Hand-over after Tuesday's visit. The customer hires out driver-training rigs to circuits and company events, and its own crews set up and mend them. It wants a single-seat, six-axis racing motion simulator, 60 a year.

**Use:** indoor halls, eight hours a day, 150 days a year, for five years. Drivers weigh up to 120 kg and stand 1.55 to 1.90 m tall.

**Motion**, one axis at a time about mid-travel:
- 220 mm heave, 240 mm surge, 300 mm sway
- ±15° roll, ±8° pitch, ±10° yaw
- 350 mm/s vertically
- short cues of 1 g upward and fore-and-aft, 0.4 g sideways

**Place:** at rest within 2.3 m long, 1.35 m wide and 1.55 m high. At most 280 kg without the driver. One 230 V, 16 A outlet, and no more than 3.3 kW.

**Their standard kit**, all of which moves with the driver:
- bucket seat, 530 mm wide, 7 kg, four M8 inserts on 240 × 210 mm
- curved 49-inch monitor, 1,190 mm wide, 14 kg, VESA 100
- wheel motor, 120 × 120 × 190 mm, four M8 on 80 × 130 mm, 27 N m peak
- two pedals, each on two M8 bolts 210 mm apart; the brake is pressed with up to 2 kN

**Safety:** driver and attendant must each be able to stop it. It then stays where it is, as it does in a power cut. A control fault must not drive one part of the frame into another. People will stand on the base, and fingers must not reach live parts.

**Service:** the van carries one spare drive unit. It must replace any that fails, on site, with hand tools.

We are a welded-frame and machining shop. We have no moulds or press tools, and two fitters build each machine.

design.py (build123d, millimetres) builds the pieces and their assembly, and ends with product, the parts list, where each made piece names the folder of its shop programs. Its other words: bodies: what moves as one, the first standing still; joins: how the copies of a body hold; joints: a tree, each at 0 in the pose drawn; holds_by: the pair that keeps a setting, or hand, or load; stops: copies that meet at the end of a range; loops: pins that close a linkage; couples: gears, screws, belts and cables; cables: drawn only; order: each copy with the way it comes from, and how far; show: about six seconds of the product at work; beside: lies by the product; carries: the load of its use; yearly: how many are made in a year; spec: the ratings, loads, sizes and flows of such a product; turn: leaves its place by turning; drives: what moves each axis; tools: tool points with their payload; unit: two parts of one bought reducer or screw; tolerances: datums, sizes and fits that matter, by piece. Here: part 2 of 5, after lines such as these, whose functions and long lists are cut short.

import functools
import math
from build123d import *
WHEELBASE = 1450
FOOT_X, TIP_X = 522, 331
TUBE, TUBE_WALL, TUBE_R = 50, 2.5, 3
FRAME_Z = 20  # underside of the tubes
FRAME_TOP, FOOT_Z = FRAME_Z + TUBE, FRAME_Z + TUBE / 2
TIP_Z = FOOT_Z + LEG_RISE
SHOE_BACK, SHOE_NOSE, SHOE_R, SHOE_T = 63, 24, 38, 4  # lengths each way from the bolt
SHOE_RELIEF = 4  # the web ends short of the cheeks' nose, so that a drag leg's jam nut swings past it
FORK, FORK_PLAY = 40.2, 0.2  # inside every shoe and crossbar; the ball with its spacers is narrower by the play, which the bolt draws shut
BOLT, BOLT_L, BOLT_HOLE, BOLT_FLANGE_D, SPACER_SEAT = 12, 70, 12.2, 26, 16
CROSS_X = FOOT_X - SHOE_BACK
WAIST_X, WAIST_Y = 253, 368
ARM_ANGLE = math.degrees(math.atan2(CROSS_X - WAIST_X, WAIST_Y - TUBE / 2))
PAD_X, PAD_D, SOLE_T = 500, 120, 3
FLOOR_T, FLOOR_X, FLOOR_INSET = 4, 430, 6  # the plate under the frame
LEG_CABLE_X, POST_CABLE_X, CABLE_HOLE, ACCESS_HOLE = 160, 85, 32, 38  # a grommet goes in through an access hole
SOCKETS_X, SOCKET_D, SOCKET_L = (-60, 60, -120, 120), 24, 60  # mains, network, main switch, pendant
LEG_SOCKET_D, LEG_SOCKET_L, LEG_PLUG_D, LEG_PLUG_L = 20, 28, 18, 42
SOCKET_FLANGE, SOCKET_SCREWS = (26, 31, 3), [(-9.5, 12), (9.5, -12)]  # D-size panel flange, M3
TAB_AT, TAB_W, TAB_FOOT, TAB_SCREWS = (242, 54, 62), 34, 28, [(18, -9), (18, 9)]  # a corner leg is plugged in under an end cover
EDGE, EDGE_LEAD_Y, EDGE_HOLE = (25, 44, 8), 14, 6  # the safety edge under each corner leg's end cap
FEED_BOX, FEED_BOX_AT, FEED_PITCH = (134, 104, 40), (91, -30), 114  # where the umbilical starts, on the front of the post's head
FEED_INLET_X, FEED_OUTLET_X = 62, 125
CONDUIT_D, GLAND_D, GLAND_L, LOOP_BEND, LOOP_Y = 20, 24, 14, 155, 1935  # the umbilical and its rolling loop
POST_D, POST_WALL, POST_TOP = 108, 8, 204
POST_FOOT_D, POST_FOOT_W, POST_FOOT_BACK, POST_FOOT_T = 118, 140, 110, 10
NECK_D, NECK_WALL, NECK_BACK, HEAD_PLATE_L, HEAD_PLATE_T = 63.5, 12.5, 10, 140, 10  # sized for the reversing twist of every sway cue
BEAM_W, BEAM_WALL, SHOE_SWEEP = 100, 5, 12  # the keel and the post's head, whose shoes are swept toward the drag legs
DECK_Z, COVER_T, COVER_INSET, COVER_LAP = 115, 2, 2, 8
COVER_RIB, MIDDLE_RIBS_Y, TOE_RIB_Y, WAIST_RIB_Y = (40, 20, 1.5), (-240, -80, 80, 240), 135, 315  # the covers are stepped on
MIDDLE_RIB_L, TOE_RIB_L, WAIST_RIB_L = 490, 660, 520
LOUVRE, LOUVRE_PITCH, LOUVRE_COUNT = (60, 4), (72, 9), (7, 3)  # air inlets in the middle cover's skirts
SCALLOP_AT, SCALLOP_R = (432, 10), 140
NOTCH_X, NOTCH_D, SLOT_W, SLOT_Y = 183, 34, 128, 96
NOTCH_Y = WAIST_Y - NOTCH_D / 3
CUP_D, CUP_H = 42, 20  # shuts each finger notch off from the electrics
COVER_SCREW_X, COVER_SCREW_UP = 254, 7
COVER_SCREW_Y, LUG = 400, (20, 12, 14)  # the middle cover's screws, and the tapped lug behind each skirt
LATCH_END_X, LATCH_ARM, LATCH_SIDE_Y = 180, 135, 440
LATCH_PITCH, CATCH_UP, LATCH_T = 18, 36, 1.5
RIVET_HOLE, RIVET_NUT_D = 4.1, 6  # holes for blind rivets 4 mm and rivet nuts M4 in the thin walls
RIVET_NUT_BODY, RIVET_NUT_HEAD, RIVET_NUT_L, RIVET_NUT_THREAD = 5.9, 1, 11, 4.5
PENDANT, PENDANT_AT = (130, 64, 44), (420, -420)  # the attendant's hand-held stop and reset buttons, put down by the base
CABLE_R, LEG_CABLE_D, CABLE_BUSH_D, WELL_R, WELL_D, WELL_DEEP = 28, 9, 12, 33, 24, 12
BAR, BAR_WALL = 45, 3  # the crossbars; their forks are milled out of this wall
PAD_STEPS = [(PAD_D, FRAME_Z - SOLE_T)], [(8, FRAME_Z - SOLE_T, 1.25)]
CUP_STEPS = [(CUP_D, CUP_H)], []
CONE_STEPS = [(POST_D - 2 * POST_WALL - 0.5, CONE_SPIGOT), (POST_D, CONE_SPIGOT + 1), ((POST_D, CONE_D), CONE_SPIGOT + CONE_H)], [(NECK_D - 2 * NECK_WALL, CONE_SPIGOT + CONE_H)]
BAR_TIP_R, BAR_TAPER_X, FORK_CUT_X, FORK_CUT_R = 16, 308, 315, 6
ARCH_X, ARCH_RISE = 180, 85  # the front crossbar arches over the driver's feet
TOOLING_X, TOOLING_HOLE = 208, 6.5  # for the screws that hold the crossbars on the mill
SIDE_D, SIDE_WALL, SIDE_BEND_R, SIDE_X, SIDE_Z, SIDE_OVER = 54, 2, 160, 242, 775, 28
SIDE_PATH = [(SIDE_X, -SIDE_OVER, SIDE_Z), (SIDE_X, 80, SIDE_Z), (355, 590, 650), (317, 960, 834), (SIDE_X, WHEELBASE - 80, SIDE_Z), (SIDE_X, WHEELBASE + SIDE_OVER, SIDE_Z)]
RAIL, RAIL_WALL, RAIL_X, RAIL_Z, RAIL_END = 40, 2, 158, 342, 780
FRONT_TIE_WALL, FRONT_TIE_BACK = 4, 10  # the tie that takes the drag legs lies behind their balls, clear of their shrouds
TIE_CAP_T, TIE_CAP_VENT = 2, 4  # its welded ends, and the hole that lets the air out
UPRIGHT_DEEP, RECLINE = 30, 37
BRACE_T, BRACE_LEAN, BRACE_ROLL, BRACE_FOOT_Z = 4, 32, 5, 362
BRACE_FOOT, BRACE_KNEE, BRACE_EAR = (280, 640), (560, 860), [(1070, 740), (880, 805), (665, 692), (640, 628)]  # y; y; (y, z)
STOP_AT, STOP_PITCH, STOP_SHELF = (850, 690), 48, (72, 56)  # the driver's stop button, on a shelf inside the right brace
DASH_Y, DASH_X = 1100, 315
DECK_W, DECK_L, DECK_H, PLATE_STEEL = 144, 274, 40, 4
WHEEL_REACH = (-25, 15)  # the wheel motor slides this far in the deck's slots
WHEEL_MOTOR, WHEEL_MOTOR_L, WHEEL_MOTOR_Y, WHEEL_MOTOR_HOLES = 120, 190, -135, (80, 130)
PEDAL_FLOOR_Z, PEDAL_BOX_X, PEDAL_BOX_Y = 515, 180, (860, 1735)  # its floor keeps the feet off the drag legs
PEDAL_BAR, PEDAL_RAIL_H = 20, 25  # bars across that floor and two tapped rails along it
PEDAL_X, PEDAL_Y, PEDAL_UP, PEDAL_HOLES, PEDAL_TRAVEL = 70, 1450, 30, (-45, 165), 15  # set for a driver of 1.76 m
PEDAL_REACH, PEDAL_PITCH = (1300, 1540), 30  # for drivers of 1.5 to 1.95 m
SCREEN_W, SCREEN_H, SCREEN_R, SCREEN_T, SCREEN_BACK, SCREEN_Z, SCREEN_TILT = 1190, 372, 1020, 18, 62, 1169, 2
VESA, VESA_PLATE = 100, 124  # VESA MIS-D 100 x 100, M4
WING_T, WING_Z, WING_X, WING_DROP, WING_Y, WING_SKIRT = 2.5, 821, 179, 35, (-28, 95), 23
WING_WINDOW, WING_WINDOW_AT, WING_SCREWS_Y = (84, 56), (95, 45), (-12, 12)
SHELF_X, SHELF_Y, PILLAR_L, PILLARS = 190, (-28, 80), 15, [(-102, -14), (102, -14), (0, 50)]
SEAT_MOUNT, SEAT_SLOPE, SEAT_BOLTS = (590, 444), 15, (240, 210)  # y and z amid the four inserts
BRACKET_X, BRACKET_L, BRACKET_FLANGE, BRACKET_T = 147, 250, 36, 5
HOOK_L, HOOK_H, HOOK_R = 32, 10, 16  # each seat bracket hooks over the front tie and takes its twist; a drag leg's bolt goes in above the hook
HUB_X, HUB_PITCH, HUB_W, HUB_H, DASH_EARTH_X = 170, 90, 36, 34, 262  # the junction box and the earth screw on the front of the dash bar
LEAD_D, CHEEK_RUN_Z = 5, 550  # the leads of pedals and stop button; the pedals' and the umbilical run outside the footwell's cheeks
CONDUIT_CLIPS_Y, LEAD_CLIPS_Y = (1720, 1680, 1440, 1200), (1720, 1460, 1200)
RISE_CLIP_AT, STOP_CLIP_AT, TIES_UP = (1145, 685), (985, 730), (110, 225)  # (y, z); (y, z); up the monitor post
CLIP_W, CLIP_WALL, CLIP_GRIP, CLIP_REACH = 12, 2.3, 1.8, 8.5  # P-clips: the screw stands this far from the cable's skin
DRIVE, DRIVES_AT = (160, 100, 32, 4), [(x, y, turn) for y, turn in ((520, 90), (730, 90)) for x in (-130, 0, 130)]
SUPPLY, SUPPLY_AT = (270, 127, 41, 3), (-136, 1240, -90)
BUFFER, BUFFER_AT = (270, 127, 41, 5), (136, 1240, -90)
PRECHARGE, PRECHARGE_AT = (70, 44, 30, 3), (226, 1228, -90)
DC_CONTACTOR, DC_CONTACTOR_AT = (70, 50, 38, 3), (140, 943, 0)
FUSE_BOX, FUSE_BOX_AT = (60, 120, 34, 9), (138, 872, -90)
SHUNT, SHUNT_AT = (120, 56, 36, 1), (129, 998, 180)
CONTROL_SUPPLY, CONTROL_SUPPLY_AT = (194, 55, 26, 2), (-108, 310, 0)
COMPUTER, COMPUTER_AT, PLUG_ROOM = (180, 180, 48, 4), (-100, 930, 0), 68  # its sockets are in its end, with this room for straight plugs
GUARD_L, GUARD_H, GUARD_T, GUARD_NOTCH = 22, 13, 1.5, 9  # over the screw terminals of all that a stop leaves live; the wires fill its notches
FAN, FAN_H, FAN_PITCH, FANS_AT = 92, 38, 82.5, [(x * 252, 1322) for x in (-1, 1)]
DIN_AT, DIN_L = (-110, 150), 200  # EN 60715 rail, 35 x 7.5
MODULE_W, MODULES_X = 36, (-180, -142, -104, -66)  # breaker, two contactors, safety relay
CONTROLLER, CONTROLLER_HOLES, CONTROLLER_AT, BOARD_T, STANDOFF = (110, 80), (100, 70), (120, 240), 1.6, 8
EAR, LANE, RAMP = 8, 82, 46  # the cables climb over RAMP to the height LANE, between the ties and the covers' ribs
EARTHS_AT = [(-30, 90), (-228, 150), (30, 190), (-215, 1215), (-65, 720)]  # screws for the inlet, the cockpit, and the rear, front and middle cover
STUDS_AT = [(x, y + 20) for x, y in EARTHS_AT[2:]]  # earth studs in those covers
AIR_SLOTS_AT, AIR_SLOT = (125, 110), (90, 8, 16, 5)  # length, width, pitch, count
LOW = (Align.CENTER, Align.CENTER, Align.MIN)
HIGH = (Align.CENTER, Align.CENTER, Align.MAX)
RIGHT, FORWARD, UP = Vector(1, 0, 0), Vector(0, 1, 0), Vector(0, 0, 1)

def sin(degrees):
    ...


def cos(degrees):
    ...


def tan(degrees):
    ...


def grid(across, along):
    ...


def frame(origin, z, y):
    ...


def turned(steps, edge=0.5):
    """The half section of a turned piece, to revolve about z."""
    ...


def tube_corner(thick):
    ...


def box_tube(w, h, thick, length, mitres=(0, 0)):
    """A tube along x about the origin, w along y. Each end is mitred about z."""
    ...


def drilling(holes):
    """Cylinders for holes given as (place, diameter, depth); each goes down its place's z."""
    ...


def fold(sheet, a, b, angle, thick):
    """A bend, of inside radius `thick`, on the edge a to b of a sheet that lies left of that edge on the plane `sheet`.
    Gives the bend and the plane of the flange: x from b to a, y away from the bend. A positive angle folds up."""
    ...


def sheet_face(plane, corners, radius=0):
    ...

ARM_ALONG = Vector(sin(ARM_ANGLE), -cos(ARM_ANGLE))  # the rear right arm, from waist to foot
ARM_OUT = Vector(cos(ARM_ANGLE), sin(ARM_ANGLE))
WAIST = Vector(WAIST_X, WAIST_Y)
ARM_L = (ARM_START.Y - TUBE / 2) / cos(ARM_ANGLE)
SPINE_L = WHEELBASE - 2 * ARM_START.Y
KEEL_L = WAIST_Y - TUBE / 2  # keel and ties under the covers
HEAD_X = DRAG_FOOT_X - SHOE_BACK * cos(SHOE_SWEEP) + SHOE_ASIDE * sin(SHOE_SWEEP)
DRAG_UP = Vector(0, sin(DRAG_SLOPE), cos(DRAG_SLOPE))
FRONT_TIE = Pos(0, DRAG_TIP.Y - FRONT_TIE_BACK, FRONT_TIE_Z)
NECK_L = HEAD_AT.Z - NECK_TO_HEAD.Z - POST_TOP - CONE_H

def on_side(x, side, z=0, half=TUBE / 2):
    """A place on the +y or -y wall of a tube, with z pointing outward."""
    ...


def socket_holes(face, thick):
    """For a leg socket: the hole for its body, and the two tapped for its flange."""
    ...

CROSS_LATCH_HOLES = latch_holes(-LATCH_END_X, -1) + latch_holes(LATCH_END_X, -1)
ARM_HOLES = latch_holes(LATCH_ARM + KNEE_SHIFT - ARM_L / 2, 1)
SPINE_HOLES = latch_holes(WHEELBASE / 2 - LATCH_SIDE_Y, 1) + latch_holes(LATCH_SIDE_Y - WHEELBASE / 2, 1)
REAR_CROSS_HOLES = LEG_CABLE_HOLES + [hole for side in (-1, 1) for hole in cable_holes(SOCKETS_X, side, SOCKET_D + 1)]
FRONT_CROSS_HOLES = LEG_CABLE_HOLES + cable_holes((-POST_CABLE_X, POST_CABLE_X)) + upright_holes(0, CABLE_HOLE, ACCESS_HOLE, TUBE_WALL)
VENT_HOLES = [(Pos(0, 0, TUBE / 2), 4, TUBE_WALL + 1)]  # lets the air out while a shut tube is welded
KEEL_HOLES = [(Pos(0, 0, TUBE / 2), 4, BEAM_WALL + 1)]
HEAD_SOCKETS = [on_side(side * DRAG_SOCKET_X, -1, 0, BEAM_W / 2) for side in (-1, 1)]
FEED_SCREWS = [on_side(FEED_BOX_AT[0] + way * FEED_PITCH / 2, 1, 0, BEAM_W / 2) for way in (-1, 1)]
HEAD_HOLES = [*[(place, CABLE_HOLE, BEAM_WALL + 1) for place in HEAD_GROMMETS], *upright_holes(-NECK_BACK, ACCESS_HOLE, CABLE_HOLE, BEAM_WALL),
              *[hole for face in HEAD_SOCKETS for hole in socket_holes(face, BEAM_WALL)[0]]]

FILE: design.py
HEAD_TAPS = [(place, 4, BEAM_WALL + 1) for place in FEED_SCREWS] + [hole for face in HEAD_SOCKETS for hole in socket_holes(face, BEAM_WALL)[1]]

# Sawn box tubes: width, height, wall, length on the centre line, mitres
CROSS_TUBE = (TUBE, TUBE, TUBE_WALL, 2 * CROSS_X, (0, 0))
ARM_TUBE = (TUBE, TUBE, TUBE_WALL, ARM_L, (ARM_ANGLE / 2, ARM_ANGLE))
SPINE_TUBE = (TUBE, TUBE, TUBE_WALL, SPINE_L, (ARM_ANGLE / 2, -ARM_ANGLE / 2))
BASE_TIE_TUBE = (TUBE, TUBE, TUBE_WALL, 2 * (WAIST_X - TUBE), (0, 0))
KEEL_TUBE = (BEAM_W, TUBE, BEAM_WALL, KEEL_L, (0, 0))
HEAD_TUBE = (BEAM_W, TUBE, BEAM_WALL, 2 * HEAD_X, (-SHOE_SWEEP, SHOE_SWEEP))
MIDDLE_RIB_TUBE, TOE_RIB_TUBE, WAIST_RIB_TUBE = ((*COVER_RIB, length, (0, 0)) for length in (MIDDLE_RIB_L, TOE_RIB_L, WAIST_RIB_L))


def drilled_tube(tube, holes):
    with BuildPart() as piece:
        add(box_tube(*tube))
        if holes:
            add(drilling(holes), mode=Mode.SUBTRACT)
    return piece.part


def make_rear_cross_tube():
    return drilled_tube(CROSS_TUBE, REAR_CROSS_HOLES + CROSS_LATCH_HOLES)


def make_front_cross_tube():
    return drilled_tube(CROSS_TUBE, FRONT_CROSS_HOLES + CROSS_LATCH_HOLES)


def make_base_arm():
    return drilled_tube(ARM_TUBE, ARM_HOLES)


def make_spine_rail():
    return drilled_tube(SPINE_TUBE, SPINE_HOLES)


def make_base_tie():
    return drilled_tube(BASE_TIE_TUBE, VENT_HOLES)


def make_keel():
    return drilled_tube(KEEL_TUBE, KEEL_HOLES)


def make_post_head():
    return drilled_tube(HEAD_TUBE, HEAD_HOLES + HEAD_TAPS)


def make_head_cap():
    """Shuts the head's end beside the shoe."""
    with BuildPart() as cap:
        with BuildSketch():
            RectangleRounded(TUBE, TUBE, TUBE_R)
        extrude(amount=COVER_T)
    return cap.part


SHOE_HOLES = [(on_side(0, 1, 0, FORK / 2 + SHOE_T), SPACER_SEAT, FORK + 2 * SHOE_T + 1)]


def make_shoe():
    """A folded fork about its bolt (y); open to +z, and rounded toward +x."""
    web, half, high = Plane.XY.offset(-TUBE / 2), FORK / 2 - SHOE_T, TUBE - 2 * SHOE_T
    length, web_end = SHOE_BACK + SHOE_NOSE, SHOE_NOSE - SHOE_RELIEF
    with BuildPart() as shoe:
        with BuildSketch(web):
            with Locations(((web_end - SHOE_BACK) / 2, 0)):
                Rectangle(SHOE_BACK + web_end, 2 * half)
            with Locations((PAD_X - FOOT_X, 0)):
                Circle(4.5, mode=Mode.SUBTRACT)
        extrude(amount=SHOE_T)
        bend, cheek = fold(web, (web_end, half), (-SHOE_BACK, half), 90, SHOE_T)
        add(bend)
        with BuildSketch(cheek) as outline:
            Rectangle(length, high, align=Align.MIN)
            fillet(outline.vertices().group_by(Axis.X)[-1].sort_by(Axis.Y)[-1], SHOE_R)
            Polygon((length - SHOE_RELIEF, 0), (length, 0), (length, SHOE_RELIEF), align=None, mode=Mode.SUBTRACT)
        extrude(amount=SHOE_T)
        mirror(about=Plane.XZ)
        add(drilling(SHOE_HOLES), mode=Mode.SUBTRACT)
    return shoe.part


TAB_FACE = frame((0, 0, TAB_AT[2] - FRAME_Z), RIGHT, UP)
TAB_HOLES, TAB_TAPS = socket_holes(TAB_FACE, COVER_T)


def make_socket_bracket():
    """Stands on the floor plate; the socket's flange lies on x = 0."""
    with BuildPart() as bracket:
        with BuildSketch() as foot:
            with Locations((COVER_T, 0)):
                Rectangle(TAB_FOOT - COVER_T, TAB_W, align=(Align.MIN, Align.CENTER))
            fillet(foot.vertices().group_by(Axis.X)[-1], 4)
            with Locations(*TAB_SCREWS):
                Circle(2.25, mode=Mode.SUBTRACT)
        extrude(amount=COVER_T)
        bend, tab = fold(Plane.XY, (COVER_T, TAB_W / 2), (COVER_T, -TAB_W / 2), 90, COVER_T)
        add(bend)
        extrude(sheet_face(tab, grid_corners(TAB_W, TAB_FACE.position.Z + TAB_W / 2 - 2 * COVER_T), 4), COVER_T, tab.z_dir)
        add(drilling(TAB_HOLES + TAB_TAPS), mode=Mode.SUBTRACT)
    return bracket.part


def unit_screws(size, at):
    """The two screws in the ears of a boxed unit."""
    return [(at[0] + way * (size[0] / 2 + EAR / 2 + 1) * cos(at[2]), at[1] + way * (size[0] / 2 + EAR / 2 + 1) * sin(at[2])) for way in (-1, 1)]


UNITS = [(DRIVE, at) for at in DRIVES_AT] + [(SUPPLY, SUPPLY_AT), (BUFFER, BUFFER_AT), (DC_CONTACTOR, DC_CONTACTOR_AT), (FUSE_BOX, FUSE_BOX_AT),
                                             (CONTROL_SUPPLY, CONTROL_SUPPLY_AT), (COMPUTER, COMPUTER_AT), (SHUNT, SHUNT_AT), (PRECHARGE, PRECHARGE_AT)]
HALF_TURN = Pos(0, WHEELBASE, 0) * Rot(0, 0, 180)  # from the rear of the base to its front
ENDS = [Pos(), HALF_TURN]
CORNERS = [(Pos(), -1), (Pos(), 1), (HALF_TURN, 1), (HALF_TURN, -1)]  # of legs 1 to 4: the end of the base, and the side of that end
TABS = [end * Pos(side * TAB_AT[0], TAB_AT[1], FRAME_Z) * Rot(0, 0, 90 + 90 * side) for end, side in CORNERS]
UNIT_SCREWS = [p for unit in UNITS for p in unit_screws(*unit)] + [tuple((tab * Pos(x, y)).position)[:2] for tab in TABS for x, y in TAB_SCREWS]
DIN_SCREWS = [(DIN_AT[0] + way * (DIN_L / 2 - 7), DIN_AT[1]) for way in (-1, 1)]
FAN_SCREWS = [(at[0] + x, at[1] + y) for at in FANS_AT for x, y in grid(FAN_PITCH, FAN_PITCH)]
CONTROLLER_SCREWS = [(CONTROLLER_AT[0] + x, CONTROLLER_AT[1] + y) for x, y in grid(*CONTROLLER_HOLES)]
FLOOR_TAPS = [(Pos(x, y, FLOOR_T), 4, FLOOR_T + 1) for x, y in UNIT_SCREWS + DIN_SCREWS + FAN_SCREWS + EARTHS_AT] + [(Pos(x, y, FLOOR_T), 3, FLOOR_T + 1) for x, y in CONTROLLER_SCREWS]


def make_floor_plate():
    waist = WAIST - ARM_OUT * FLOOR_INSET
    quarter = [(FLOOR_X, FLOOR_INSET - TUBE / 2), (FLOOR_X, waist.Y - (FLOOR_X - waist.X) / tan(ARM_ANGLE)), (waist.X, waist.Y)]
    right = quarter + [(x, WHEELBASE - y) for x, y in quarter[::-1]]
    slot_l, slot_w, pitch, count = AIR_SLOT
    with BuildPart() as plate:
        with BuildSketch() as outline:
            Polygon(*right, *[(-x, y) for x, y in right[::-1]], align=None)
            fillet(outline.vertices(), 10)
            with Locations((0, WHEELBASE + TUBE / 2)):  # under the post's access hole
                SlotCenterToCenter(TUBE, ACCESS_HOLE + 2, rotation=90, mode=Mode.SUBTRACT)
            with Locations(AIR_SLOTS_AT), GridLocations(0, pitch, 1, count):  # air comes in here
                SlotOverall(slot_l, slot_w, mode=Mode.SUBTRACT)
            for aside in range(-36, 37, 12):  # and leaves under the fans
                with Locations(*[(x, y + aside) for x, y in FANS_AT]):
                    SlotOverall(round(2 * math.sqrt((FAN / 2 - 2)**2 - aside**2)), slot_w, mode=Mode.SUBTRACT)
        extrude(amount=FLOOR_T)
        add(drilling(FLOOR_TAPS), mode=Mode.SUBTRACT)
    return plate.part


def make_foot_pad():
    with BuildPart() as pad:
        revolve(turned(PAD_STEPS, 1), Axis.Z)
    return pad.part


def make_foot_sole():
    with BuildPart() as sole:
        Cylinder(PAD_D / 2 - 1, SOLE_T, align=LOW)
    return sole.part


def make_post_foot():
    """Ties the post to the keel, and is the floor of the front cover's slot."""
    with BuildPart() as foot:
        with BuildSketch() as outline:
            with Locations((0, -POST_FOOT_BACK)):
                RectangleRounded(POST_FOOT_W, POST_FOOT_BACK + TUBE / 2 - COVER_EDGE, 3, align=(Align.CENTER, Align.MIN))
            Circle(POST_FOOT_D / 2)
            fillet(outline.vertices().group_by(Axis.Y)[-1].filter_by(lambda v: abs(v.X) < POST_FOOT_D / 2), 8)
            Circle(ACCESS_HOLE / 2, mode=Mode.SUBTRACT)
        extrude(amount=POST_FOOT_T)
    return foot.part


POST_L = POST_TOP - FRAME_TOP - POST_FOOT_T


def make_post():
    with BuildPart() as post:
        Cylinder(POST_D / 2, POST_L, align=LOW)
        Hole(POST_D / 2 - POST_WALL)
    return post.part


def make_post_cone():
    with BuildPart() as cone:
        revolve(turned(CONE_STEPS), Axis.Z)
    return cone.part


def make_post_neck():
    with BuildPart() as neck:
        Cylinder(NECK_D / 2, NECK_L + NECK_D, align=LOW)
        Hole(NECK_D / 2 - NECK_WALL)
        split(bisect_by=Plane((0, 0, NECK_L), z_dir=DRAG_UP), keep=Keep.BOTTOM)
    return neck.part


def make_head_plate():
    with BuildPart() as plate:
        with BuildSketch():
            RectangleRounded(HEAD_PLATE_L, BEAM_W, 8)
            with Locations((0, -NECK_BACK)):
                Circle(ACCESS_HOLE / 2, mode=Mode.SUBTRACT)
        extrude(amount=HEAD_PLATE_T)
    return plate.part


# ---- Covers. z = 0 is the underside of the top sheet
SKIRT_H = DECK_Z - COVER_T - FRAME_TOP
COVER_EDGE = COVER_INSET + 2 * COVER_T  # from the frame's face to the start of a bend


def scallop_meets(start, way, radius=SCALLOP_R):
    """Where a line first runs into the scallop."""
    gap = Vector(SCALLOP_AT) - start
    return start + way * (gap.dot(way) - math.sqrt(radius**2 - gap.length**2 + gap.dot(way) ** 2))


COVER_WAIST = Vector(WAIST_X - COVER_EDGE / cos(ARM_ANGLE), WAIST_Y)
COVER_HORN = scallop_meets(COVER_WAIST, ARM_ALONG)
COVER_HEEL = scallop_meets(Vector(0, COVER_EDGE - TUBE / 2), Vector(1, 0))
BAFFLE_R = SCALLOP_R + COVER_T
BAFFLE_ENDS = scallop_meets(WAIST - ARM_OUT * TUBE, ARM_ALONG, BAFFLE_R), scallop_meets(Vector(0, TUBE / 2), Vector(1, 0), BAFFLE_R)
SKIRT_FROM, SKIRT_TO, BAFFLE_FROM, BAFFLE_TO = (math.degrees(math.atan2(p.Y - SCALLOP_AT[1], p.X - SCALLOP_AT[0])) % 360 for p in (COVER_HORN, COVER_HEEL, *BAFFLE_ENDS))
SKIRT_ARC, BAFFLE_ARC = math.floor(SKIRT_TO - SKIRT_FROM - 1), math.floor(BAFFLE_TO - BAFFLE_FROM - 0.5)
SLOT_SKIRT_H = SKIRT_H - POST_FOOT_T


def facing(point, out):
    """A place on the frame's outer face, level with its top: z outward, y up."""
    return Location(Plane((point.X, point.Y, FRAME_TOP), x_dir=Vector(0, 0, 1).cross(out), z_dir=out))


ARM_LATCH = WAIST + ARM_ALONG * LATCH_ARM
END_LATCHES = [facing(Vector(x * LATCH_END_X, -TUBE / 2), Vector(0, -1)) for x in (-1, 1)] + [facing(Vector(x * ARM_LATCH.X, ARM_LATCH.Y), Vector(x * ARM_OUT.X, ARM_OUT.Y)) for x in (-1, 1)]
SIDE_LATCHES = [facing(Vector(x * WAIST_X, y), Vector(x, 0)) for y in (LATCH_SIDE_Y, WHEELBASE - LATCH_SIDE_Y) for x in (-1, 1)]
CATCH = Pos(0, CATCH_UP, -COVER_INSET)
END_SCREWS, SIDE_SCREWS = ([place * Pos(0, COVER_SCREW_UP, -COVER_INSET) for place in places] for places in (  # no cover comes off without a key
    [facing(Vector(x * COVER_SCREW_X, -TUBE / 2), -FORWARD) for x in (-1, 1)], [end * facing(Vector(WAIST_X, COVER_SCREW_Y), RIGHT) for end in ENDS]))
END_SKIRT_HOLES = [(Pos(0, 0, COVER_T - DECK_Z) * place, 4.5, COVER_T + 1) for place in [latch * CATCH for latch in END_LATCHES] + END_SCREWS]
LUG_TAPS = [(on_side(0, 1, 0, LUG[1] / 2), 4, LUG[1] + 1)]
STUD_HOLES = [(Pos(x, y, COVER_T), 4, COVER_T + 1) for x, y in (STUDS_AT[0], (-STUDS_AT[1][0], WHEELBASE - STUDS_AT[1][1]), (STUDS_AT[2][0], STUDS_AT[2][1] - WHEELBASE / 2))]
REAR_COVER_HOLES, FRONT_COVER_HOLES = ([*END_SKIRT_HOLES, stud] for stud in STUD_HOLES[:2])
MIDDLE_COVER_HOLES = [(Pos(0, -WHEELBASE / 2, -DECK_Z) * place, 4.5, COVER_T + 1) for place in [latch * CATCH for latch in SIDE_LATCHES] + SIDE_SCREWS] + STUD_HOLES[2:]


def end_cover(notch_x, slot_w, holes):
    heel, horn, waist = ((p.X, p.Y) for p in (COVER_HEEL, COVER_HORN, COVER_WAIST))
    with BuildPart() as cover:
        with BuildSketch():
            Polygon((0, heel[1]), heel, horn, waist, (0, WAIST_Y), align=None)
            with Locations(SCALLOP_AT):
                Circle(SCALLOP_R, mode=Mode.SUBTRACT)
        extrude(amount=COVER_T)
        beside_waist = COVER_WAIST + ARM_ALONG * 4
        for a, b in (((slot_w / 2, heel[1]), heel), (horn, (beside_waist.X, beside_waist.Y))):
            bend, skirt = fold(Plane.XY, a, b, -90, COVER_T)
            add(bend)
            extrude(sheet_face(skirt, grid_corners(math.dist(a, b), SKIRT_H - COVER_T)), COVER_T, skirt.z_dir)
        mirror(about=Plane.YZ)
        with BuildSketch():
            with Locations((notch_x, NOTCH_Y)):  # for a finger
                Circle(NOTCH_D / 2)
            if slot_w:  # round the post
                RectangleRounded(slot_w, 2 * SLOT_Y, 10)
        extrude(amount=COVER_T, mode=Mode.SUBTRACT)
        add(drilling(holes), mode=Mode.SUBTRACT)
    return cover.part


def grid_corners(length, height):
    return [(0, 0), (length, 0), (length, height), (0, height)]


def make_rear_cover():
    return end_cover(NOTCH_X, 0, REAR_COVER_HOLES)


def make_front_cover():
    return end_cover(-NOTCH_X, SLOT_W, FRONT_COVER_HOLES)


def make_middle_cover():
    x, y = WAIST_X - COVER_EDGE, WHEELBASE / 2 - WAIST_Y - 1
    with BuildPart() as cover:
        with BuildSketch():
            Rectangle(2 * x, 2 * y)
            RectangleRounded(2 * x - 8, 2 * (y + COVER_LAP), 3)  # laps onto the end covers
        extrude(amount=COVER_T)
        for side in (-1, 1):
            bend, skirt = fold(Plane.XY, (side * x, -side * y), (side * x, side * y), -90, COVER_T)
            add(bend)
            with BuildSketch(skirt):
                Rectangle(2 * y, SKIRT_H, align=Align.MIN)
                with Locations((y, SKIRT_H / 2 + 2)), GridLocations(*LOUVRE_PITCH, *LOUVRE_COUNT):
                    SlotOverall(*LOUVRE, mode=Mode.SUBTRACT)
            extrude(amount=COVER_T)
        add(drilling(MIDDLE_COVER_HOLES), mode=Mode.SUBTRACT)
    return cover.part


def make_finger_cup():
    with BuildPart() as cup:
        revolve(turned(CUP_STEPS), Axis.Z)
        with Locations((0, 0, CUP_H)):
            Hole(CUP_D / 2 - COVER_T, CUP_H - COVER_T)
    return cup.part


def make_cover_lug():
    """Tacked to the frame with its cover in place."""
    with BuildPart() as lug:
        Box(*LUG)
        add(drilling(LUG_TAPS), mode=Mode.SUBTRACT)
    return lug.part


def make_middle_rib():
    return drilled_tube(MIDDLE_RIB_TUBE, [])


def make_toe_rib():
    return drilled_tube(TOE_RIB_TUBE, [])


def make_waist_rib():
    return drilled_tube(WAIST_RIB_TUBE, [])


def rolled_strip(radius, height, arc):
    with BuildPart() as strip:
        with BuildSketch(Plane.XZ):
            with Locations((radius + COVER_T / 2, 0)):
                Rectangle(COVER_T, height)
        revolve(axis=Axis.Z, revolution_arc=arc)
    return strip.part


def make_scallop_skirt():
    return rolled_strip(SCALLOP_R, SKIRT_H, SKIRT_ARC)


def make_corner_baffle():
    # set back under a scallop's skirt, it keeps hands out of the electrics
    return rolled_strip(BAFFLE_R, TUBE, BAFFLE_ARC)


def make_slot_skirt():
    # walls the front cover's slot off from the electrics, and stands on the post's foot
    x, y, length = SLOT_W / 2 - COVER_T, SLOT_SKIRT_H / 2, SLOT_Y + TUBE / 2 - COVER_EDGE - COVER_T
    with BuildPart() as skirt:
        with BuildSketch():
            Rectangle(2 * x, 2 * y)
        extrude(amount=COVER_T)
        for side in (-1, 1):
            bend, cheek = fold(Plane.XY, (side * x, -side * y), (side * x, side * y), 90, COVER_T)
            add(bend)
            extrude(sheet_face(cheek, grid_corners(2 * y, length)), COVER_T, cheek.z_dir)
    return skirt.part


def make_controller_board():
    with BuildPart() as board:
        with BuildSketch():
            RectangleRounded(*CONTROLLER, 3)
            with GridLocations(*CONTROLLER_HOLES, 2, 2):
                Circle(1.6, mode=Mode.SUBTRACT)
        extrude(amount=BOARD_T)
    return board.part


# ---- Bought parts of the base
def make_latch():
    """y = 0 is the top of the tube."""
    # base, lever and sprung bail are drawn shut, as one solid
    with BuildPart() as latch:
        with Locations((0, -TUBE / 2, 0)):
            Box(16, 32, LATCH_T, align=LOW)
            with GridLocations(13.5, 0, 2, 1):
                Box(2.5, 32, 10, align=LOW)
        with BuildSketch(Plane.XY.offset(9)):
            with Locations((0, -TUBE / 2)):
                RectangleRounded(16, 36, 4)
        extrude(amount=1.5)
        with BuildSketch(Plane.XY.offset(4)):
            with Locations((0, 1)):
                RectangleRounded(21, 36, 4)
                RectangleRounded(16, 31, 1.5, mode=Mode.SUBTRACT)
        extrude(amount=2.5)
        with Locations((0, -TUBE / 2, 10.5)), GridLocations(0, LATCH_PITCH, 1, 2):
            CounterBoreHole(RIVET_HOLE / 2, 4.5, 10.5 - LATCH_T, 11)
    return latch.part


def make_catch():
    """About its screw."""
    with BuildPart() as catch:
        with BuildSketch():
            with Locations((0, -10.5)):
                SlotOverall(35, 14, rotation=90)
        extrude(amount=LATCH_T)
        with Locations((0, 16.5 - CATCH_UP, 0)):  # the bail bears on this hook
            Box(10, 3, 10.5, align=(Align.CENTER, Align.MAX, Align.MIN))
        Hole(2.25)
    return catch.part


def socket_row(size):
    length, width, height, plugs = size
    return Pos(length / 2 + 2, 0, height / 2 + 4) * Rot(0, 90, 0) if size == COMPUTER else Pos(length / 2 - 16, 0, height + 6)


def make_boxed_unit(size):
    """A drive, supply or computer: a ribbed case with two ears, and screw terminals along one end of its top, or sockets in that end."""
    length, width, height, plugs = size
    ribs = width // 15
    with BuildPart() as unit:
        Box(length, width, height, align=LOW)
        fillet(unit.edges().filter_by(Axis.Z), 3)
        Box(length + 2 * EAR + 4, width / 2, 2, align=LOW)
        with GridLocations(length + EAR + 2, 0, 2, 1):
            Hole(2.25)
        with Locations((-12, 0, height)), GridLocations(0, width / (ribs + 1), 1, ribs):
            Box(length - 48, width / (ribs + 1) / 2, height, mode=Mode.SUBTRACT)
        with Locations(socket_row(size)), GridLocations(0, width / (plugs + 0.5), 1, plugs):
            Box(12, width / (plugs + 0.5) - 4, 6, align=HIGH)
    return unit.part


def make_terminal_guard(size):
    """In the place of its unit; it clips on, and is prised off with a screwdriver."""
    length, width, height, plugs = size
    with BuildPart() as guard:
        with Locations(socket_row(size) * Pos(0, 0, -6)):
            Box(GUARD_L, width - 2, GUARD_H, align=LOW)
            Box(GUARD_L - 2 * GUARD_T, width - 2 - 2 * GUARD_T, GUARD_H - GUARD_T, align=LOW, mode=Mode.SUBTRACT)
            with Locations((GUARD_L / 2, 0)), GridLocations(0, width / (plugs + 0.5), 1, plugs):
                Box(3 * GUARD_T, GUARD_NOTCH, GUARD_NOTCH, align=LOW, mode=Mode.SUBTRACT)
    return guard.part


def make_safety_edge():
    """A hollow rubber pad with two contact strips, which gives by 5; its lead leaves by the spigot."""
    with BuildPart() as edge:
        Box(*EDGE, align=LOW)
        fillet(edge.edges().filter_by(Axis.Y).group_by(Axis.Z)[-1], 3)
        with Locations((0, EDGE_LEAD_Y)):
            Cylinder(EDGE_HOLE / 2 - 0.1, TUBE_WALL + 1, align=HIGH)
    return edge.part


def make_umbilical_box():
    """z = 0 is the front wall of the post's head, and y points down it."""
    # case and lid are one solid
    length, height, deep = FEED_BOX
    with BuildPart() as box:
        with BuildSketch():
            with Locations((FEED_BOX_AT[0], -FEED_BOX_AT[1])):
                RectangleRounded(length, height, 4)
        extrude(amount=deep)
        with Locations((FEED_INLET_X, 0)):  # over the grommet
            Cylinder(CABLE_HOLE / 2 + 4, 4, align=LOW, mode=Mode.SUBTRACT)
        with Locations((FEED_BOX_AT[0], 0, deep)), GridLocations(FEED_PITCH, 0, 2, 1):
            CounterBoreHole(2.25, 4.5, deep - 3, deep)
        with Locations((FEED_OUTLET_X, 0, deep)):
            Cylinder(GLAND_D / 2, GLAND_L, align=LOW)
    return box.part


def make_din_rail():
    with BuildPart() as rail:
        with BuildSketch(Plane.YZ):
            Polygon((0, 0), (13.5, 0), (13.5, 6.5), (17.5, 6.5), (17.5, 7.5), (12.5, 7.5), (12.5, 1), (0, 1), align=None)
            mirror(about=Plane.YZ)
        extrude(amount=DIN_L / 2, both=True)
        with GridLocations(DIN_L - 14, 0, 2, 1):
            Hole(2.25)
    return rail.part


def make_din_module():
    with BuildPart() as module:
        with BuildSketch(Plane.YZ):
            clip = [(16.5, 7.5), (16.5, 22), (17.5, 22), (17.5, 6.5), (16.9, 6.5), (17.6, 4), (19, 4), (19, 22), (20.5, 22)]  # snaps over the EN 60715 rail
            Polygon((0, 7.5), *clip, (20.5, 2), (43, 2), (43, 50), (22.5, 52), (22.5, 68), (0, 68), align=None)
            mirror(about=Plane.YZ)
        extrude(amount=MODULE_W / 2, both=True)
        with Locations((0, 0, 52)), GridLocations(MODULE_W / 2, 68, 2, 2):
            Hole(3, 8)  # terminal screws
    return module.part


def make_earth_terminal():
    with BuildPart() as lug:
        with BuildSketch():
            with Locations((2, 0)):
                SlotOverall(12, 8)
            Circle(2.15, mode=Mode.SUBTRACT)
        extrude(amount=1.6)
        with Locations((10, 0, 2.1)):
            Cylinder(2.09, 8, rotation=(0, 90, 0))
    return lug.part


def make_fan():
    with BuildPart() as fan:
        with BuildSketch():
            RectangleRounded(FAN, FAN, 4)
            Circle(FAN / 2 - 1.8, mode=Mode.SUBTRACT)
            with GridLocations(FAN_PITCH, FAN_PITCH, 2, 2):
                Circle(2.15, mode=Mode.SUBTRACT)
        extrude(amount=FAN_H)
        Cylinder(20, FAN_H - 1, align=LOW)
        with PolarLocations(0, 2, 0, 180):
            Box(FAN - 2, 4, 3, align=LOW)
        with Locations((0, 0, FAN_H / 2 + 2)), PolarLocations(30, 7):
            Box(24, 24, 1.2, rotation=(50, 0, 0))
    return fan.part


def make_socket():
    with BuildPart() as socket:
        revolve(turned(([(SOCKET_D, SOCKET_L), (32, SOCKET_L + 4)], [])), Axis.Z)
        with Locations((0, 0, SOCKET_L + 4)):
            Hole(9, 16)
    return socket.part


def make_switch_knob():
    with BuildPart() as knob:
        Cylinder(8.9, 16, align=HIGH)
        Cylinder(16, 5, align=LOW)
        with BuildSketch():
            SlotOverall(30, 9)
        extrude(amount=18)
    return knob.part


def make_leg_socket():
    """z = 0 is the face that it is screwed to."""
    width, height, thick = SOCKET_FLANGE
    with BuildPart() as socket:
        with BuildSketch():
            RectangleRounded(width, height, 3)
            with Locations(*SOCKET_SCREWS):
                Circle(1.7, mode=Mode.SUBTRACT)
        extrude(amount=thick)
        Cylinder(LEG_SOCKET_D / 2, LEG_SOCKET_L, align=HIGH)
        with Locations((0, 0, thick)):
            Hole(7, 14)
    return socket.part


def make_leg_plug():
    """z = 0 is the socket's face."""
    with BuildPart() as plug:
        Cylinder(7, 12, align=HIGH)
        revolve(turned(([(LEG_PLUG_D, LEG_PLUG_L - 12), ((LEG_PLUG_D - 3, LEG_CABLE_D + 2), LEG_PLUG_L)], [])), Axis.Z)
    return plug.part


def make_pendant():
    length, width, height = PENDANT
    with BuildPart() as pendant:
        with BuildSketch():
            RectangleRounded(length, width, 12)
        extrude(amount=height)
        fillet(pendant.edges().group_by(Axis.Z)[-1], 4)
        with Locations((0, 0, height)), GridLocations(length / 2, 0, 2, 1):
            Cylinder(14.75, 10, align=LOW)
        with Locations((-length / 2, 0, height / 2)):  # cable gland
            Cylinder(8, 40, rotation=(0, 90, 0))
    return pendant.part


def make_grommet():
    """z = 0 is the wall's face."""
    # the lip that catches behind the wall is left off
    with BuildPart() as grommet:
        Cylinder(CABLE_HOLE / 2, 5, align=HIGH)
        Cylinder(CABLE_HOLE / 2 + 2.5, 2, align=LOW)
        Hole(CABLE_HOLE / 2 - 2)
    return grommet.part


def make_stop_box():
    with BuildPart() as box:
        with BuildSketch():
            RectangleRounded(64, 48, 6)
        extrude(amount=44)
        fillet(box.edges().group_by(Axis.Z)[-1], 3)
        with Locations((0, 0, 44)):
            Cylinder(14.75, 10, align=LOW)
            with GridLocations(STOP_PITCH, 0, 2, 1):
                CounterBoreHole(2.25, 4.5, 41, 44)
    return box.part


def make_stop_button():
    with BuildPart() as button:
        revolve(turned(([(18, 8), (38, 24)], [])), Axis.Z)
        fillet(button.edges().filter_by(GeomType.CIRCLE).sort_by(Axis.Z)[-2], 0.3)
    return button.part


# ================================================================ Cockpit
BAR_UNDER = TIP_Z - BAR / 2
UPRIGHT_RUN = (BAR_UNDER - RAIL_Z) * tan(RECLINE)
RAIL_START = UPRIGHT_RUN + UPRIGHT_DEEP / 2 / cos(RECLINE) - RAIL / 2 * tan(RECLINE)
DASH_TILT = math.degrees(math.atan2(SIDE_PATH[3][2] - SIDE_PATH[4][2], SIDE_PATH[4][1] - SIDE_PATH[3][1]))
DASH = Pos(0, DASH_Y, SIDE_PATH[3][2] - (DASH_Y - SIDE_PATH[3][1]) * tan(DASH_TILT) - SIDE_D / 2 / cos(DASH_TILT)) * Rot(-DASH_TILT, 0, 0)  # on top of the dash bar
POST_MITRE = DASH_TILT - SCREEN_TILT
MAST = DASH * Pos(0, 0, PLATE_STEEL) * Rot(POST_MITRE, 0, 0)  # foot of the monitor post
SCREEN_UP = round((SCREEN_Z - MAST.position.Z) / cos(SCREEN_TILT) - 3)
MAST_L = SCREEN_UP + 40
BAR_END = TIP_X + BAR_TIP_R + 1
CROSSBAR_TUBE = (BAR, BAR, BAR_WALL, 2 * BAR_END, (0, 0))
STUB_X = (ARCH_X + BAR_END) / 2
STUB_TUBE = (BAR, BAR, BAR_WALL, BAR_END - ARCH_X, (45, 0))
ARCH_POST_TUBE = (BAR, BAR, BAR_WALL, ARCH_RISE, (45, 45))
ARCH_BAR_TUBE = (BAR, BAR, BAR_WALL, 2 * ARCH_X, (-45, 45))
UPRIGHT_TUBE = (UPRIGHT_DEEP, RAIL, RAIL_WALL, (BAR_UNDER - RAIL_Z) / cos(RECLINE), (RECLINE, RECLINE))
FLOOR_RAIL_TUBE = (RAIL, RAIL, RAIL_WALL, RAIL_END - RAIL_START, (-RECLINE, 0))
REAR_TIE_TUBE = (RAIL, RAIL, RAIL_WALL, 2 * RAIL_X, (-45, 45))
FRONT_TIE_TUBE = (RAIL, RAIL, FRONT_TIE_WALL, 2 * RAIL_X + RAIL - 12, (0, 0))
DASH_TUBE = (RAIL, RAIL, RAIL_WALL, 2 * DASH_X, (0, 0))
MAST_TUBE = (RAIL, RAIL, RAIL_WALL, MAST_L, (POST_MITRE, 0))
DASH_HOLES = [(on_side(x, 1, 0, RAIL / 2), RIVET_NUT_D, RAIL_WALL + 1) for x in (DASH_EARTH_X, HUB_X - HUB_PITCH / 2, HUB_X + HUB_PITCH / 2)]
WING_FOOT_X = SIDE_X - SIDE_D / 2 - RIVET_NUT_HEAD
SADDLE_R = SIDE_D / 2 + 0.05
CROSSBAR_HOLES = [(on_side(x * SIDE_X, -1, 0, BAR / 2), TOOLING_HOLE, BAR_WALL + 1) for x in (-1, 1)]


def crossbar_outline(saddles=True):
    with BuildSketch() as outline:
        with Locations((-TIP_X, 0), (TIP_X, 0)):
            Circle(BAR_TIP_R)
        reach = math.hypot(TIP_X - BAR_TAPER_X, BAR / 2)
        touch = 180 - math.degrees(math.atan2(BAR / 2, TIP_X - BAR_TAPER_X) + math.acos(BAR_TIP_R / reach))
        quarter = [(TIP_X + BAR_TIP_R * cos(touch), BAR_TIP_R * sin(touch)), (BAR_TAPER_X, BAR / 2)]
        upper = quarter + [(-x, y) for x, y in quarter[::-1]]
        Polygon(*upper, *[(x, -y) for x, y in upper[::-1]], align=None)
        if saddles:  # for the side tubes
            with Locations((-SIDE_X, SIDE_Z - TIP_Z), (SIDE_X, SIDE_Z - TIP_Z)):
                Circle(SADDLE_R, mode=Mode.SUBTRACT)
    return outline.sketch


def forked_tube(tube, middle):
    """A crossbar, or the part of one whose middle lies at x = `middle`. y is up in the product; the bolts run along z."""
    with BuildPart() as bar:
        add(box_tube(*tube))
        extrude(Pos(-middle, 0) * crossbar_outline(), BAR, both=True, mode=Mode.INTERSECT)
        with BuildSketch(Plane.XZ):  # the forks' inner faces
            with Locations((-middle, 0)), GridLocations(2 * FORK_CUT_X + BAR, 0, 2, 1):
                RectangleRounded(BAR, FORK, FORK_CUT_R)
        extrude(amount=BAR, both=True, mode=Mode.SUBTRACT)
        with Locations((-middle, 0)), GridLocations(2 * TIP_X, 0, 2, 1):
            Hole(SPACER_SEAT / 2)
    return bar.part


def make_crossbar():
    with BuildPart() as bar:
        add(forked_tube(CROSSBAR_TUBE, 0))
        add(drilling(CROSSBAR_HOLES), mode=Mode.SUBTRACT)
    return bar.part


def make_crossbar_stub():
    with BuildPart() as stub:
        add(forked_tube(STUB_TUBE, STUB_X))
        with Locations((TOOLING_X - STUB_X, 0)):
            Hole(TOOLING_HOLE / 2)
    return stub.part


def make_arch_post():
    return drilled_tube(ARCH_POST_TUBE, [])


def make_arch_bar():
    return drilled_tube(ARCH_BAR_TUBE, [])


def side_tube_holes(hand):
    return [(Pos(hand * (SIDE_X - SIDE_D / 2), y, SIDE_Z) * Rot(0, -90 * hand, 0), RIVET_NUT_D, SIDE_WALL + 1) for y in WING_SCREWS_Y]


def side_tube(hand):
    with BuildPart() as tube:
        with BuildLine():
            path = FilletPolyline(*SIDE_PATH, radius=SIDE_BEND_R)
        with BuildSketch(Plane(SIDE_PATH[0], z_dir=(0, 1, 0))):
            Circle(SIDE_D / 2)
            Circle(SIDE_D / 2 - SIDE_WALL, mode=Mode.SUBTRACT)
        sweep(path=path)
        add(drilling(side_tube_holes(1)), mode=Mode.SUBTRACT)
        if hand < 0:
            mirror(about=Plane.YZ, mode=Mode.REPLACE)
    return tube.part


def make_right_side_tube():
    return side_tube(1)


def make_left_side_tube():
    return side_tube(-1)

def make_tube_cap():
    with BuildPart() as cap:
        Cylinder(SIDE_D / 2, SIDE_WALL, align=LOW)
    return cap.part


def make_upright():
    return drilled_tube(UPRIGHT_TUBE, [])


def make_floor_rail():
    return drilled_tube(FLOOR_RAIL_TUBE, [])


def make_rear_tie():
    return drilled_tube(REAR_TIE_TUBE, [])


def make_front_tie():
    return drilled_tube(FRONT_TIE_TUBE, [])


def make_tie_cap():
    """Keeps the front tie's end square under the drag legs' thrust."""
    with BuildPart() as cap:
        with BuildSketch():
            RectangleRounded(RAIL, RAIL, tube_corner(FRONT_TIE_WALL))
            Circle(TIE_CAP_VENT / 2, mode=Mode.SUBTRACT)
        extrude(amount=TIE_CAP_T)
    return cap.part


def make_dash_bar():
    return drilled_tube(DASH_TUBE, DASH_HOLES)


def make_monitor_post():
    return drilled_tube(MAST_TUBE, [])


# The brace leans out from the floor rail, and its ear laps onto the inside of the side tube. Both planes are its outer face.
BRACE_IN = Vector(-cos(BRACE_LEAN), 0, sin(BRACE_LEAN))
BRACE_FACE = Plane(Vector(RAIL_X + RAIL / 2, 0, BRACE_FOOT_Z) - BRACE_IN * BRACE_T, x_dir=(0, -1, 0), z_dir=BRACE_IN)
CLIMB = (Vector(SIDE_PATH[3]) - Vector(SIDE_PATH[2])).normalized()
EAR_IN = Vector(0, 0, 1).cross(CLIMB).normalized().rotate(Axis((0, 0, 0), CLIMB), BRACE_ROLL)
EAR_FACE = Plane(Vector(SIDE_PATH[2]) + EAR_IN * SIDE_D / 2, x_dir=CLIMB, z_dir=EAR_IN)


def on_ear(y, z):
    return EAR_FACE.intersect(Axis((0, y, z), (1, 0, 0)))


def clip_axis(d):
    """Where the cable lies in a P-clip."""
    return Pos(0, 0, d / 2 + CLIP_WALL)


def clip_taps(d, clips, thick):
    return [(clip * Pos(d / 2 + CLIP_REACH, 0, 0), 5, thick + 1) for clip in clips]


STOP_UP = CLIMB.cross(EAR_IN)
STOP_PLACE = Location(Plane(on_ear(*STOP_AT) + EAR_IN * (BRACE_T + STOP_SHELF[1] / 2), x_dir=CLIMB, z_dir=STOP_UP))
STOP_TAPS = [(Pos(way * STOP_PITCH / 2, 0, PLATE_STEEL), 4, PLATE_STEEL + 1) for way in (-1, 1)]
STOP_CLIP = frame(on_ear(*STOP_CLIP_AT) + EAR_IN * BRACE_T, EAR_IN, EAR_IN.cross(UP))
BRACE_TAPS = clip_taps(LEAD_D, [STOP_CLIP], BRACE_T)


def side_brace(hand):
    angle = BRACE_IN.get_angle(EAR_IN)
    rear, front = (BRACE_FACE.to_local_coords(EAR_FACE.intersect(Axis(BRACE_FACE.from_local_coords((-y, 0)), BRACE_FACE.y_dir))) for y in BRACE_KNEE)
    foot = [Vector(-y, 0) for y in BRACE_FOOT]
    inward = Vector(0, 0, 1).cross(front - rear).normalized()
    inward *= math.copysign(2 * BRACE_T * tan(angle / 2), inward.dot(foot[0] - rear))  # the bend starts short of the crease
    a, b = (Vector(p.X, p.Y) + inward for p in (rear, front))
    with BuildPart() as brace:
        extrude(sheet_face(BRACE_FACE, [foot[0], a, b, foot[1]]), BRACE_T, BRACE_IN)
        bend, ear = fold(BRACE_FACE, a, b, angle, BRACE_T)
        add(bend)
        corners = [ear.to_local_coords(on_ear(y, z)) for y, z in BRACE_EAR[::-1]]
        extrude(sheet_face(ear, [(0, 0), ((a - b).length, 0), *[(p.X, p.Y) for p in corners]], 12), BRACE_T, EAR_IN)
        if hand > 0:
            add(drilling(BRACE_TAPS), mode=Mode.SUBTRACT)
        else:
            mirror(about=Plane.YZ, mode=Mode.REPLACE)
    return brace.part


def make_right_brace():
    return side_brace(1)


def make_left_brace():
    return side_brace(-1)


def make_stop_shelf():
    with BuildPart() as shelf:
        with BuildSketch() as outline:
            Rectangle(*STOP_SHELF)
            fillet(outline.vertices().group_by(Axis.Y)[-1], 10)
        extrude(amount=PLATE_STEEL)
        add(drilling(STOP_TAPS), mode=Mode.SUBTRACT)
    return shelf.part


SEAT_PLANE = Plane((0, *SEAT_MOUNT), x_dir=(1, 0, 0), z_dir=(0, -sin(SEAT_SLOPE), cos(SEAT_SLOPE)))
BRACKETS = Location(SEAT_PLANE) * Pos(0, 0, -BRACKET_T)


def seat_bracket(hand):
    """z = 0 is the underside of the flange; the seat stands on its top."""
    flat = BRACKET_X - 2 * BRACKET_T
    with BuildPart() as bracket:
        with BuildSketch() as flange:
            with Locations((flat - BRACKET_FLANGE / 2, 0)):
                Rectangle(BRACKET_FLANGE, BRACKET_L)
            fillet(flange.vertices().group_by(Axis.X)[0], 8)
            with Locations((SEAT_BOLTS[0] / 2, 0)), GridLocations(0, SEAT_BOLTS[1], 1, 2):
                Circle(4.5, mode=Mode.SUBTRACT)
        extrude(amount=BRACKET_T)
        bend, leg = fold(Plane.XY, (flat, -BRACKET_L / 2), (flat, BRACKET_L / 2), -90, BRACKET_T)
        add(bend)
        drop = (SEAT_MOUNT[1] - RAIL_Z - RAIL) / cos(SEAT_SLOPE) - 2 * BRACKET_T
        slant = BRACKET_L / 2 * tan(SEAT_SLOPE)
        tie_foot = BRACKETS.inverse() * FRONT_TIE * Pos(0, -RAIL / 2, -RAIL / 2)
        plumb = (tie_foot.inverse() * Pos(leg.origin)).position.Y  # the front edge stands plumb, down to the hook
        corners = ((0, 0), (0, RAIL), (HOOK_L, RAIL), (HOOK_L, RAIL + HOOK_H), (plumb, RAIL + HOOK_H))
        hook = [tuple(leg.to_local_coords((tie_foot * Pos(0, y, z)).position))[:2] for y, z in corners]
        with BuildSketch(leg) as outline:
            with BuildLine():
                Polyline((0, 0), (BRACKET_L, 0), (BRACKET_L, drop - slant), *hook, close=True)
            make_face()
            fillet(outline.vertices().sort_by_distance(hook[-1])[0], HOOK_R)
        extrude(amount=BRACKET_T, dir=leg.z_dir)
        if hand < 0:
            mirror(about=Plane.YZ, mode=Mode.REPLACE)
    return bracket.part


def make_right_seat_bracket():
    return seat_bracket(1)


def make_left_seat_bracket():
    return seat_bracket(-1)


PEDAL_SCREWS = [(x * PEDAL_X, PEDAL_Y + y) for x in (-1, 1) for y in PEDAL_HOLES]
PEDAL_ROW = range(PEDAL_REACH[0] + PEDAL_HOLES[0], PEDAL_REACH[1] + PEDAL_HOLES[1] + 1, PEDAL_PITCH)
PEDAL_RAIL_Y, PEDAL_RAIL_L = (PEDAL_ROW[0] + PEDAL_ROW[-1]) / 2, PEDAL_ROW[-1] - PEDAL_ROW[0] + PEDAL_BAR
PEDAL_BARS_Y = [PEDAL_BOX_Y[0] + 140, PEDAL_ROW[0] - PEDAL_BAR, PEDAL_ROW[-1] + PEDAL_BAR]  # the first lies ahead of the drag legs' sweep
PEDAL_BAR_X = PEDAL_BOX_X - 2 * PLATE_STEEL
PEDAL_TAPS = [(Pos(y - PEDAL_RAIL_Y, 0, PEDAL_RAIL_H / 2), 8, PEDAL_RAIL_H + 1) for y in PEDAL_ROW]
CONDUIT_X = PEDAL_BOX_X + clip_axis(CONDUIT_D).position.Z
CONDUIT_CLIPS = [frame((PEDAL_BOX_X, y, CHEEK_RUN_Z), RIGHT, FORWARD) for y in CONDUIT_CLIPS_Y]
PEDAL_CLIPS = [frame((-PEDAL_BOX_X, y, CHEEK_RUN_Z), -RIGHT, -FORWARD) for y in LEAD_CLIPS_Y] + [frame((-PEDAL_BOX_X, *RISE_CLIP_AT), -RIGHT, UP)]
CHEEK_TAPS = [(Pos(0, 0, -PEDAL_FLOOR_Z) * place, d, depth) for place, d, depth in clip_taps(CONDUIT_D, CONDUIT_CLIPS, PLATE_STEEL) + clip_taps(LEAD_D, PEDAL_CLIPS, PLATE_STEEL)]


def make_pedal_box():
    """Hung from the dash bar and the stubs of the front crossbar."""
    flat, (rear, front) = PEDAL_BOX_X - 2 * PLATE_STEEL, PEDAL_BOX_Y
    under_dash = [(DASH * Pos(0, y, -RAIL)).position for y in (RAIL / 2 - TUBE_R, TUBE_R - RAIL / 2)]
    ear = BAR / 2 - tube_corner(BAR_WALL)
    cheek = [(WHEELBASE + ear, BAR_UNDER), (WHEELBASE - ear, BAR_UNDER), (1380, 615), (1250, 615), *[(p.Y, p.Z) for p in under_dash]]
    with BuildPart() as box:
        with BuildSketch():
            with Locations((flat / 2, (rear + front) / 2)):
                Rectangle(flat, front - rear)
        extrude(amount=PLATE_STEEL)
        bend, side = fold(Plane.XY, (flat, rear), (flat, front), 90, PLATE_STEEL)
        add(bend)
        outline = [(0, 0), (0, 30), *[(front - y, z - PEDAL_FLOOR_Z - 2 * PLATE_STEEL) for y, z in cheek], (front - rear, 30), (front - rear, 0)]
        extrude(sheet_face(side, outline), PLATE_STEEL, side.z_dir)
        mirror(about=Plane.YZ)
        with Locations(*[(x * PEDAL_X, y) for x in (-1, 1) for y in PEDAL_ROW]):
            Hole(4.5)
        add(drilling(CHEEK_TAPS), mode=Mode.SUBTRACT)
    return box.part


def make_pedal_bar():
    with BuildPart() as bar:
        Box(2 * PEDAL_BAR_X, PEDAL_BAR, PEDAL_BAR)
    return bar.part


def make_pedal_rail():
    with BuildPart() as rail:
        Box(PEDAL_RAIL_L, PEDAL_BAR, PEDAL_RAIL_H)
        add(drilling(PEDAL_TAPS), mode=Mode.SUBTRACT)
    return rail.part


WHEEL_MOTOR_SCREWS = [(x, WHEEL_MOTOR_Y + y) for x, y in grid(*WHEEL_MOTOR_HOLES)]


def make_wheel_deck():
    flat, front = DECK_W / 2 - 2 * PLATE_STEEL, RAIL / 2 + 6
    with BuildPart() as deck:
        with BuildSketch():
            with Locations((0, front - DECK_L / 2)):
                Rectangle(2 * flat, DECK_L)
            with Locations(*[(x, y + sum(WHEEL_REACH) / 2) for x, y in WHEEL_MOTOR_SCREWS]):
                SlotCenterToCenter(WHEEL_REACH[1] - WHEEL_REACH[0], 8.5, rotation=90, mode=Mode.SUBTRACT)
        extrude(amount=PLATE_STEEL)
        for a, b in (((flat, front - DECK_L), (flat, front)), ((-flat, front), (-flat, front - DECK_L))):
            bend, side = fold(Plane.XY, a, b, 90, PLATE_STEEL)
            add(bend)
            extrude(sheet_face(side, grid_corners(DECK_L, DECK_H - 2 * PLATE_STEEL), 10), PLATE_STEEL, side.z_dir)
    return deck.part


def make_monitor_plate():
    with BuildPart() as plate:
        with BuildSketch():
            RectangleRounded(VESA_PLATE, VESA_PLATE, 10)
            with GridLocations(VESA, VESA, 2, 2):
                Circle(2.25, mode=Mode.SUBTRACT)
        extrude(amount=PLATE_STEEL)
    return plate.part


WING_HOLES = [(Pos(x * (WING_FOOT_X - WING_T), y, SIDE_Z - WING_Z + WING_T) * Rot(0, -90 * x, 0), 4.5, WING_T + 1) for x in (-1, 1) for y in WING_SCREWS_Y]


def make_wing():
    """z = 0 is the underside of the top."""
    setback, (rear, front) = 2 * WING_T * tan(22.5), WING_Y
    flat, length = WING_X - setback, front - rear
    with BuildPart() as wing:
        with BuildSketch():
            with Locations((flat / 2, (rear + front) / 2)):
                Rectangle(flat, length)
            with Locations(WING_WINDOW_AT):
                RectangleRounded(*WING_WINDOW, 14, mode=Mode.SUBTRACT)
        extrude(amount=WING_T)
        plane, edge = Plane.XY, ((flat, rear), (flat, front))
        for leg in (WING_DROP / sin(45) - 2 * setback, WING_SKIRT - setback):
            bend, plane = fold(plane, *edge, -45, WING_T)
            add(bend)
            extrude(sheet_face(plane, grid_corners(length, leg)), WING_T, plane.z_dir)
            edge = ((length, leg), (0, leg))
        mirror(about=Plane.YZ)
        with Locations(*[(x, y, WING_T) for x, y in PILLARS]):
            Hole(2.25, WING_T)
        add(drilling(WING_HOLES), mode=Mode.SUBTRACT)
    return wing.part


def make_wing_shelf():
    with BuildPart() as shelf:
        with BuildSketch():
            with Locations((0, sum(SHELF_Y) / 2)):
                RectangleRounded(2 * SHELF_X, SHELF_Y[1] - SHELF_Y[0], 3)
            with Locations(*PILLARS):
                Circle(2.25, mode=Mode.SUBTRACT)
        extrude(amount=WING_T)
    return shelf.part
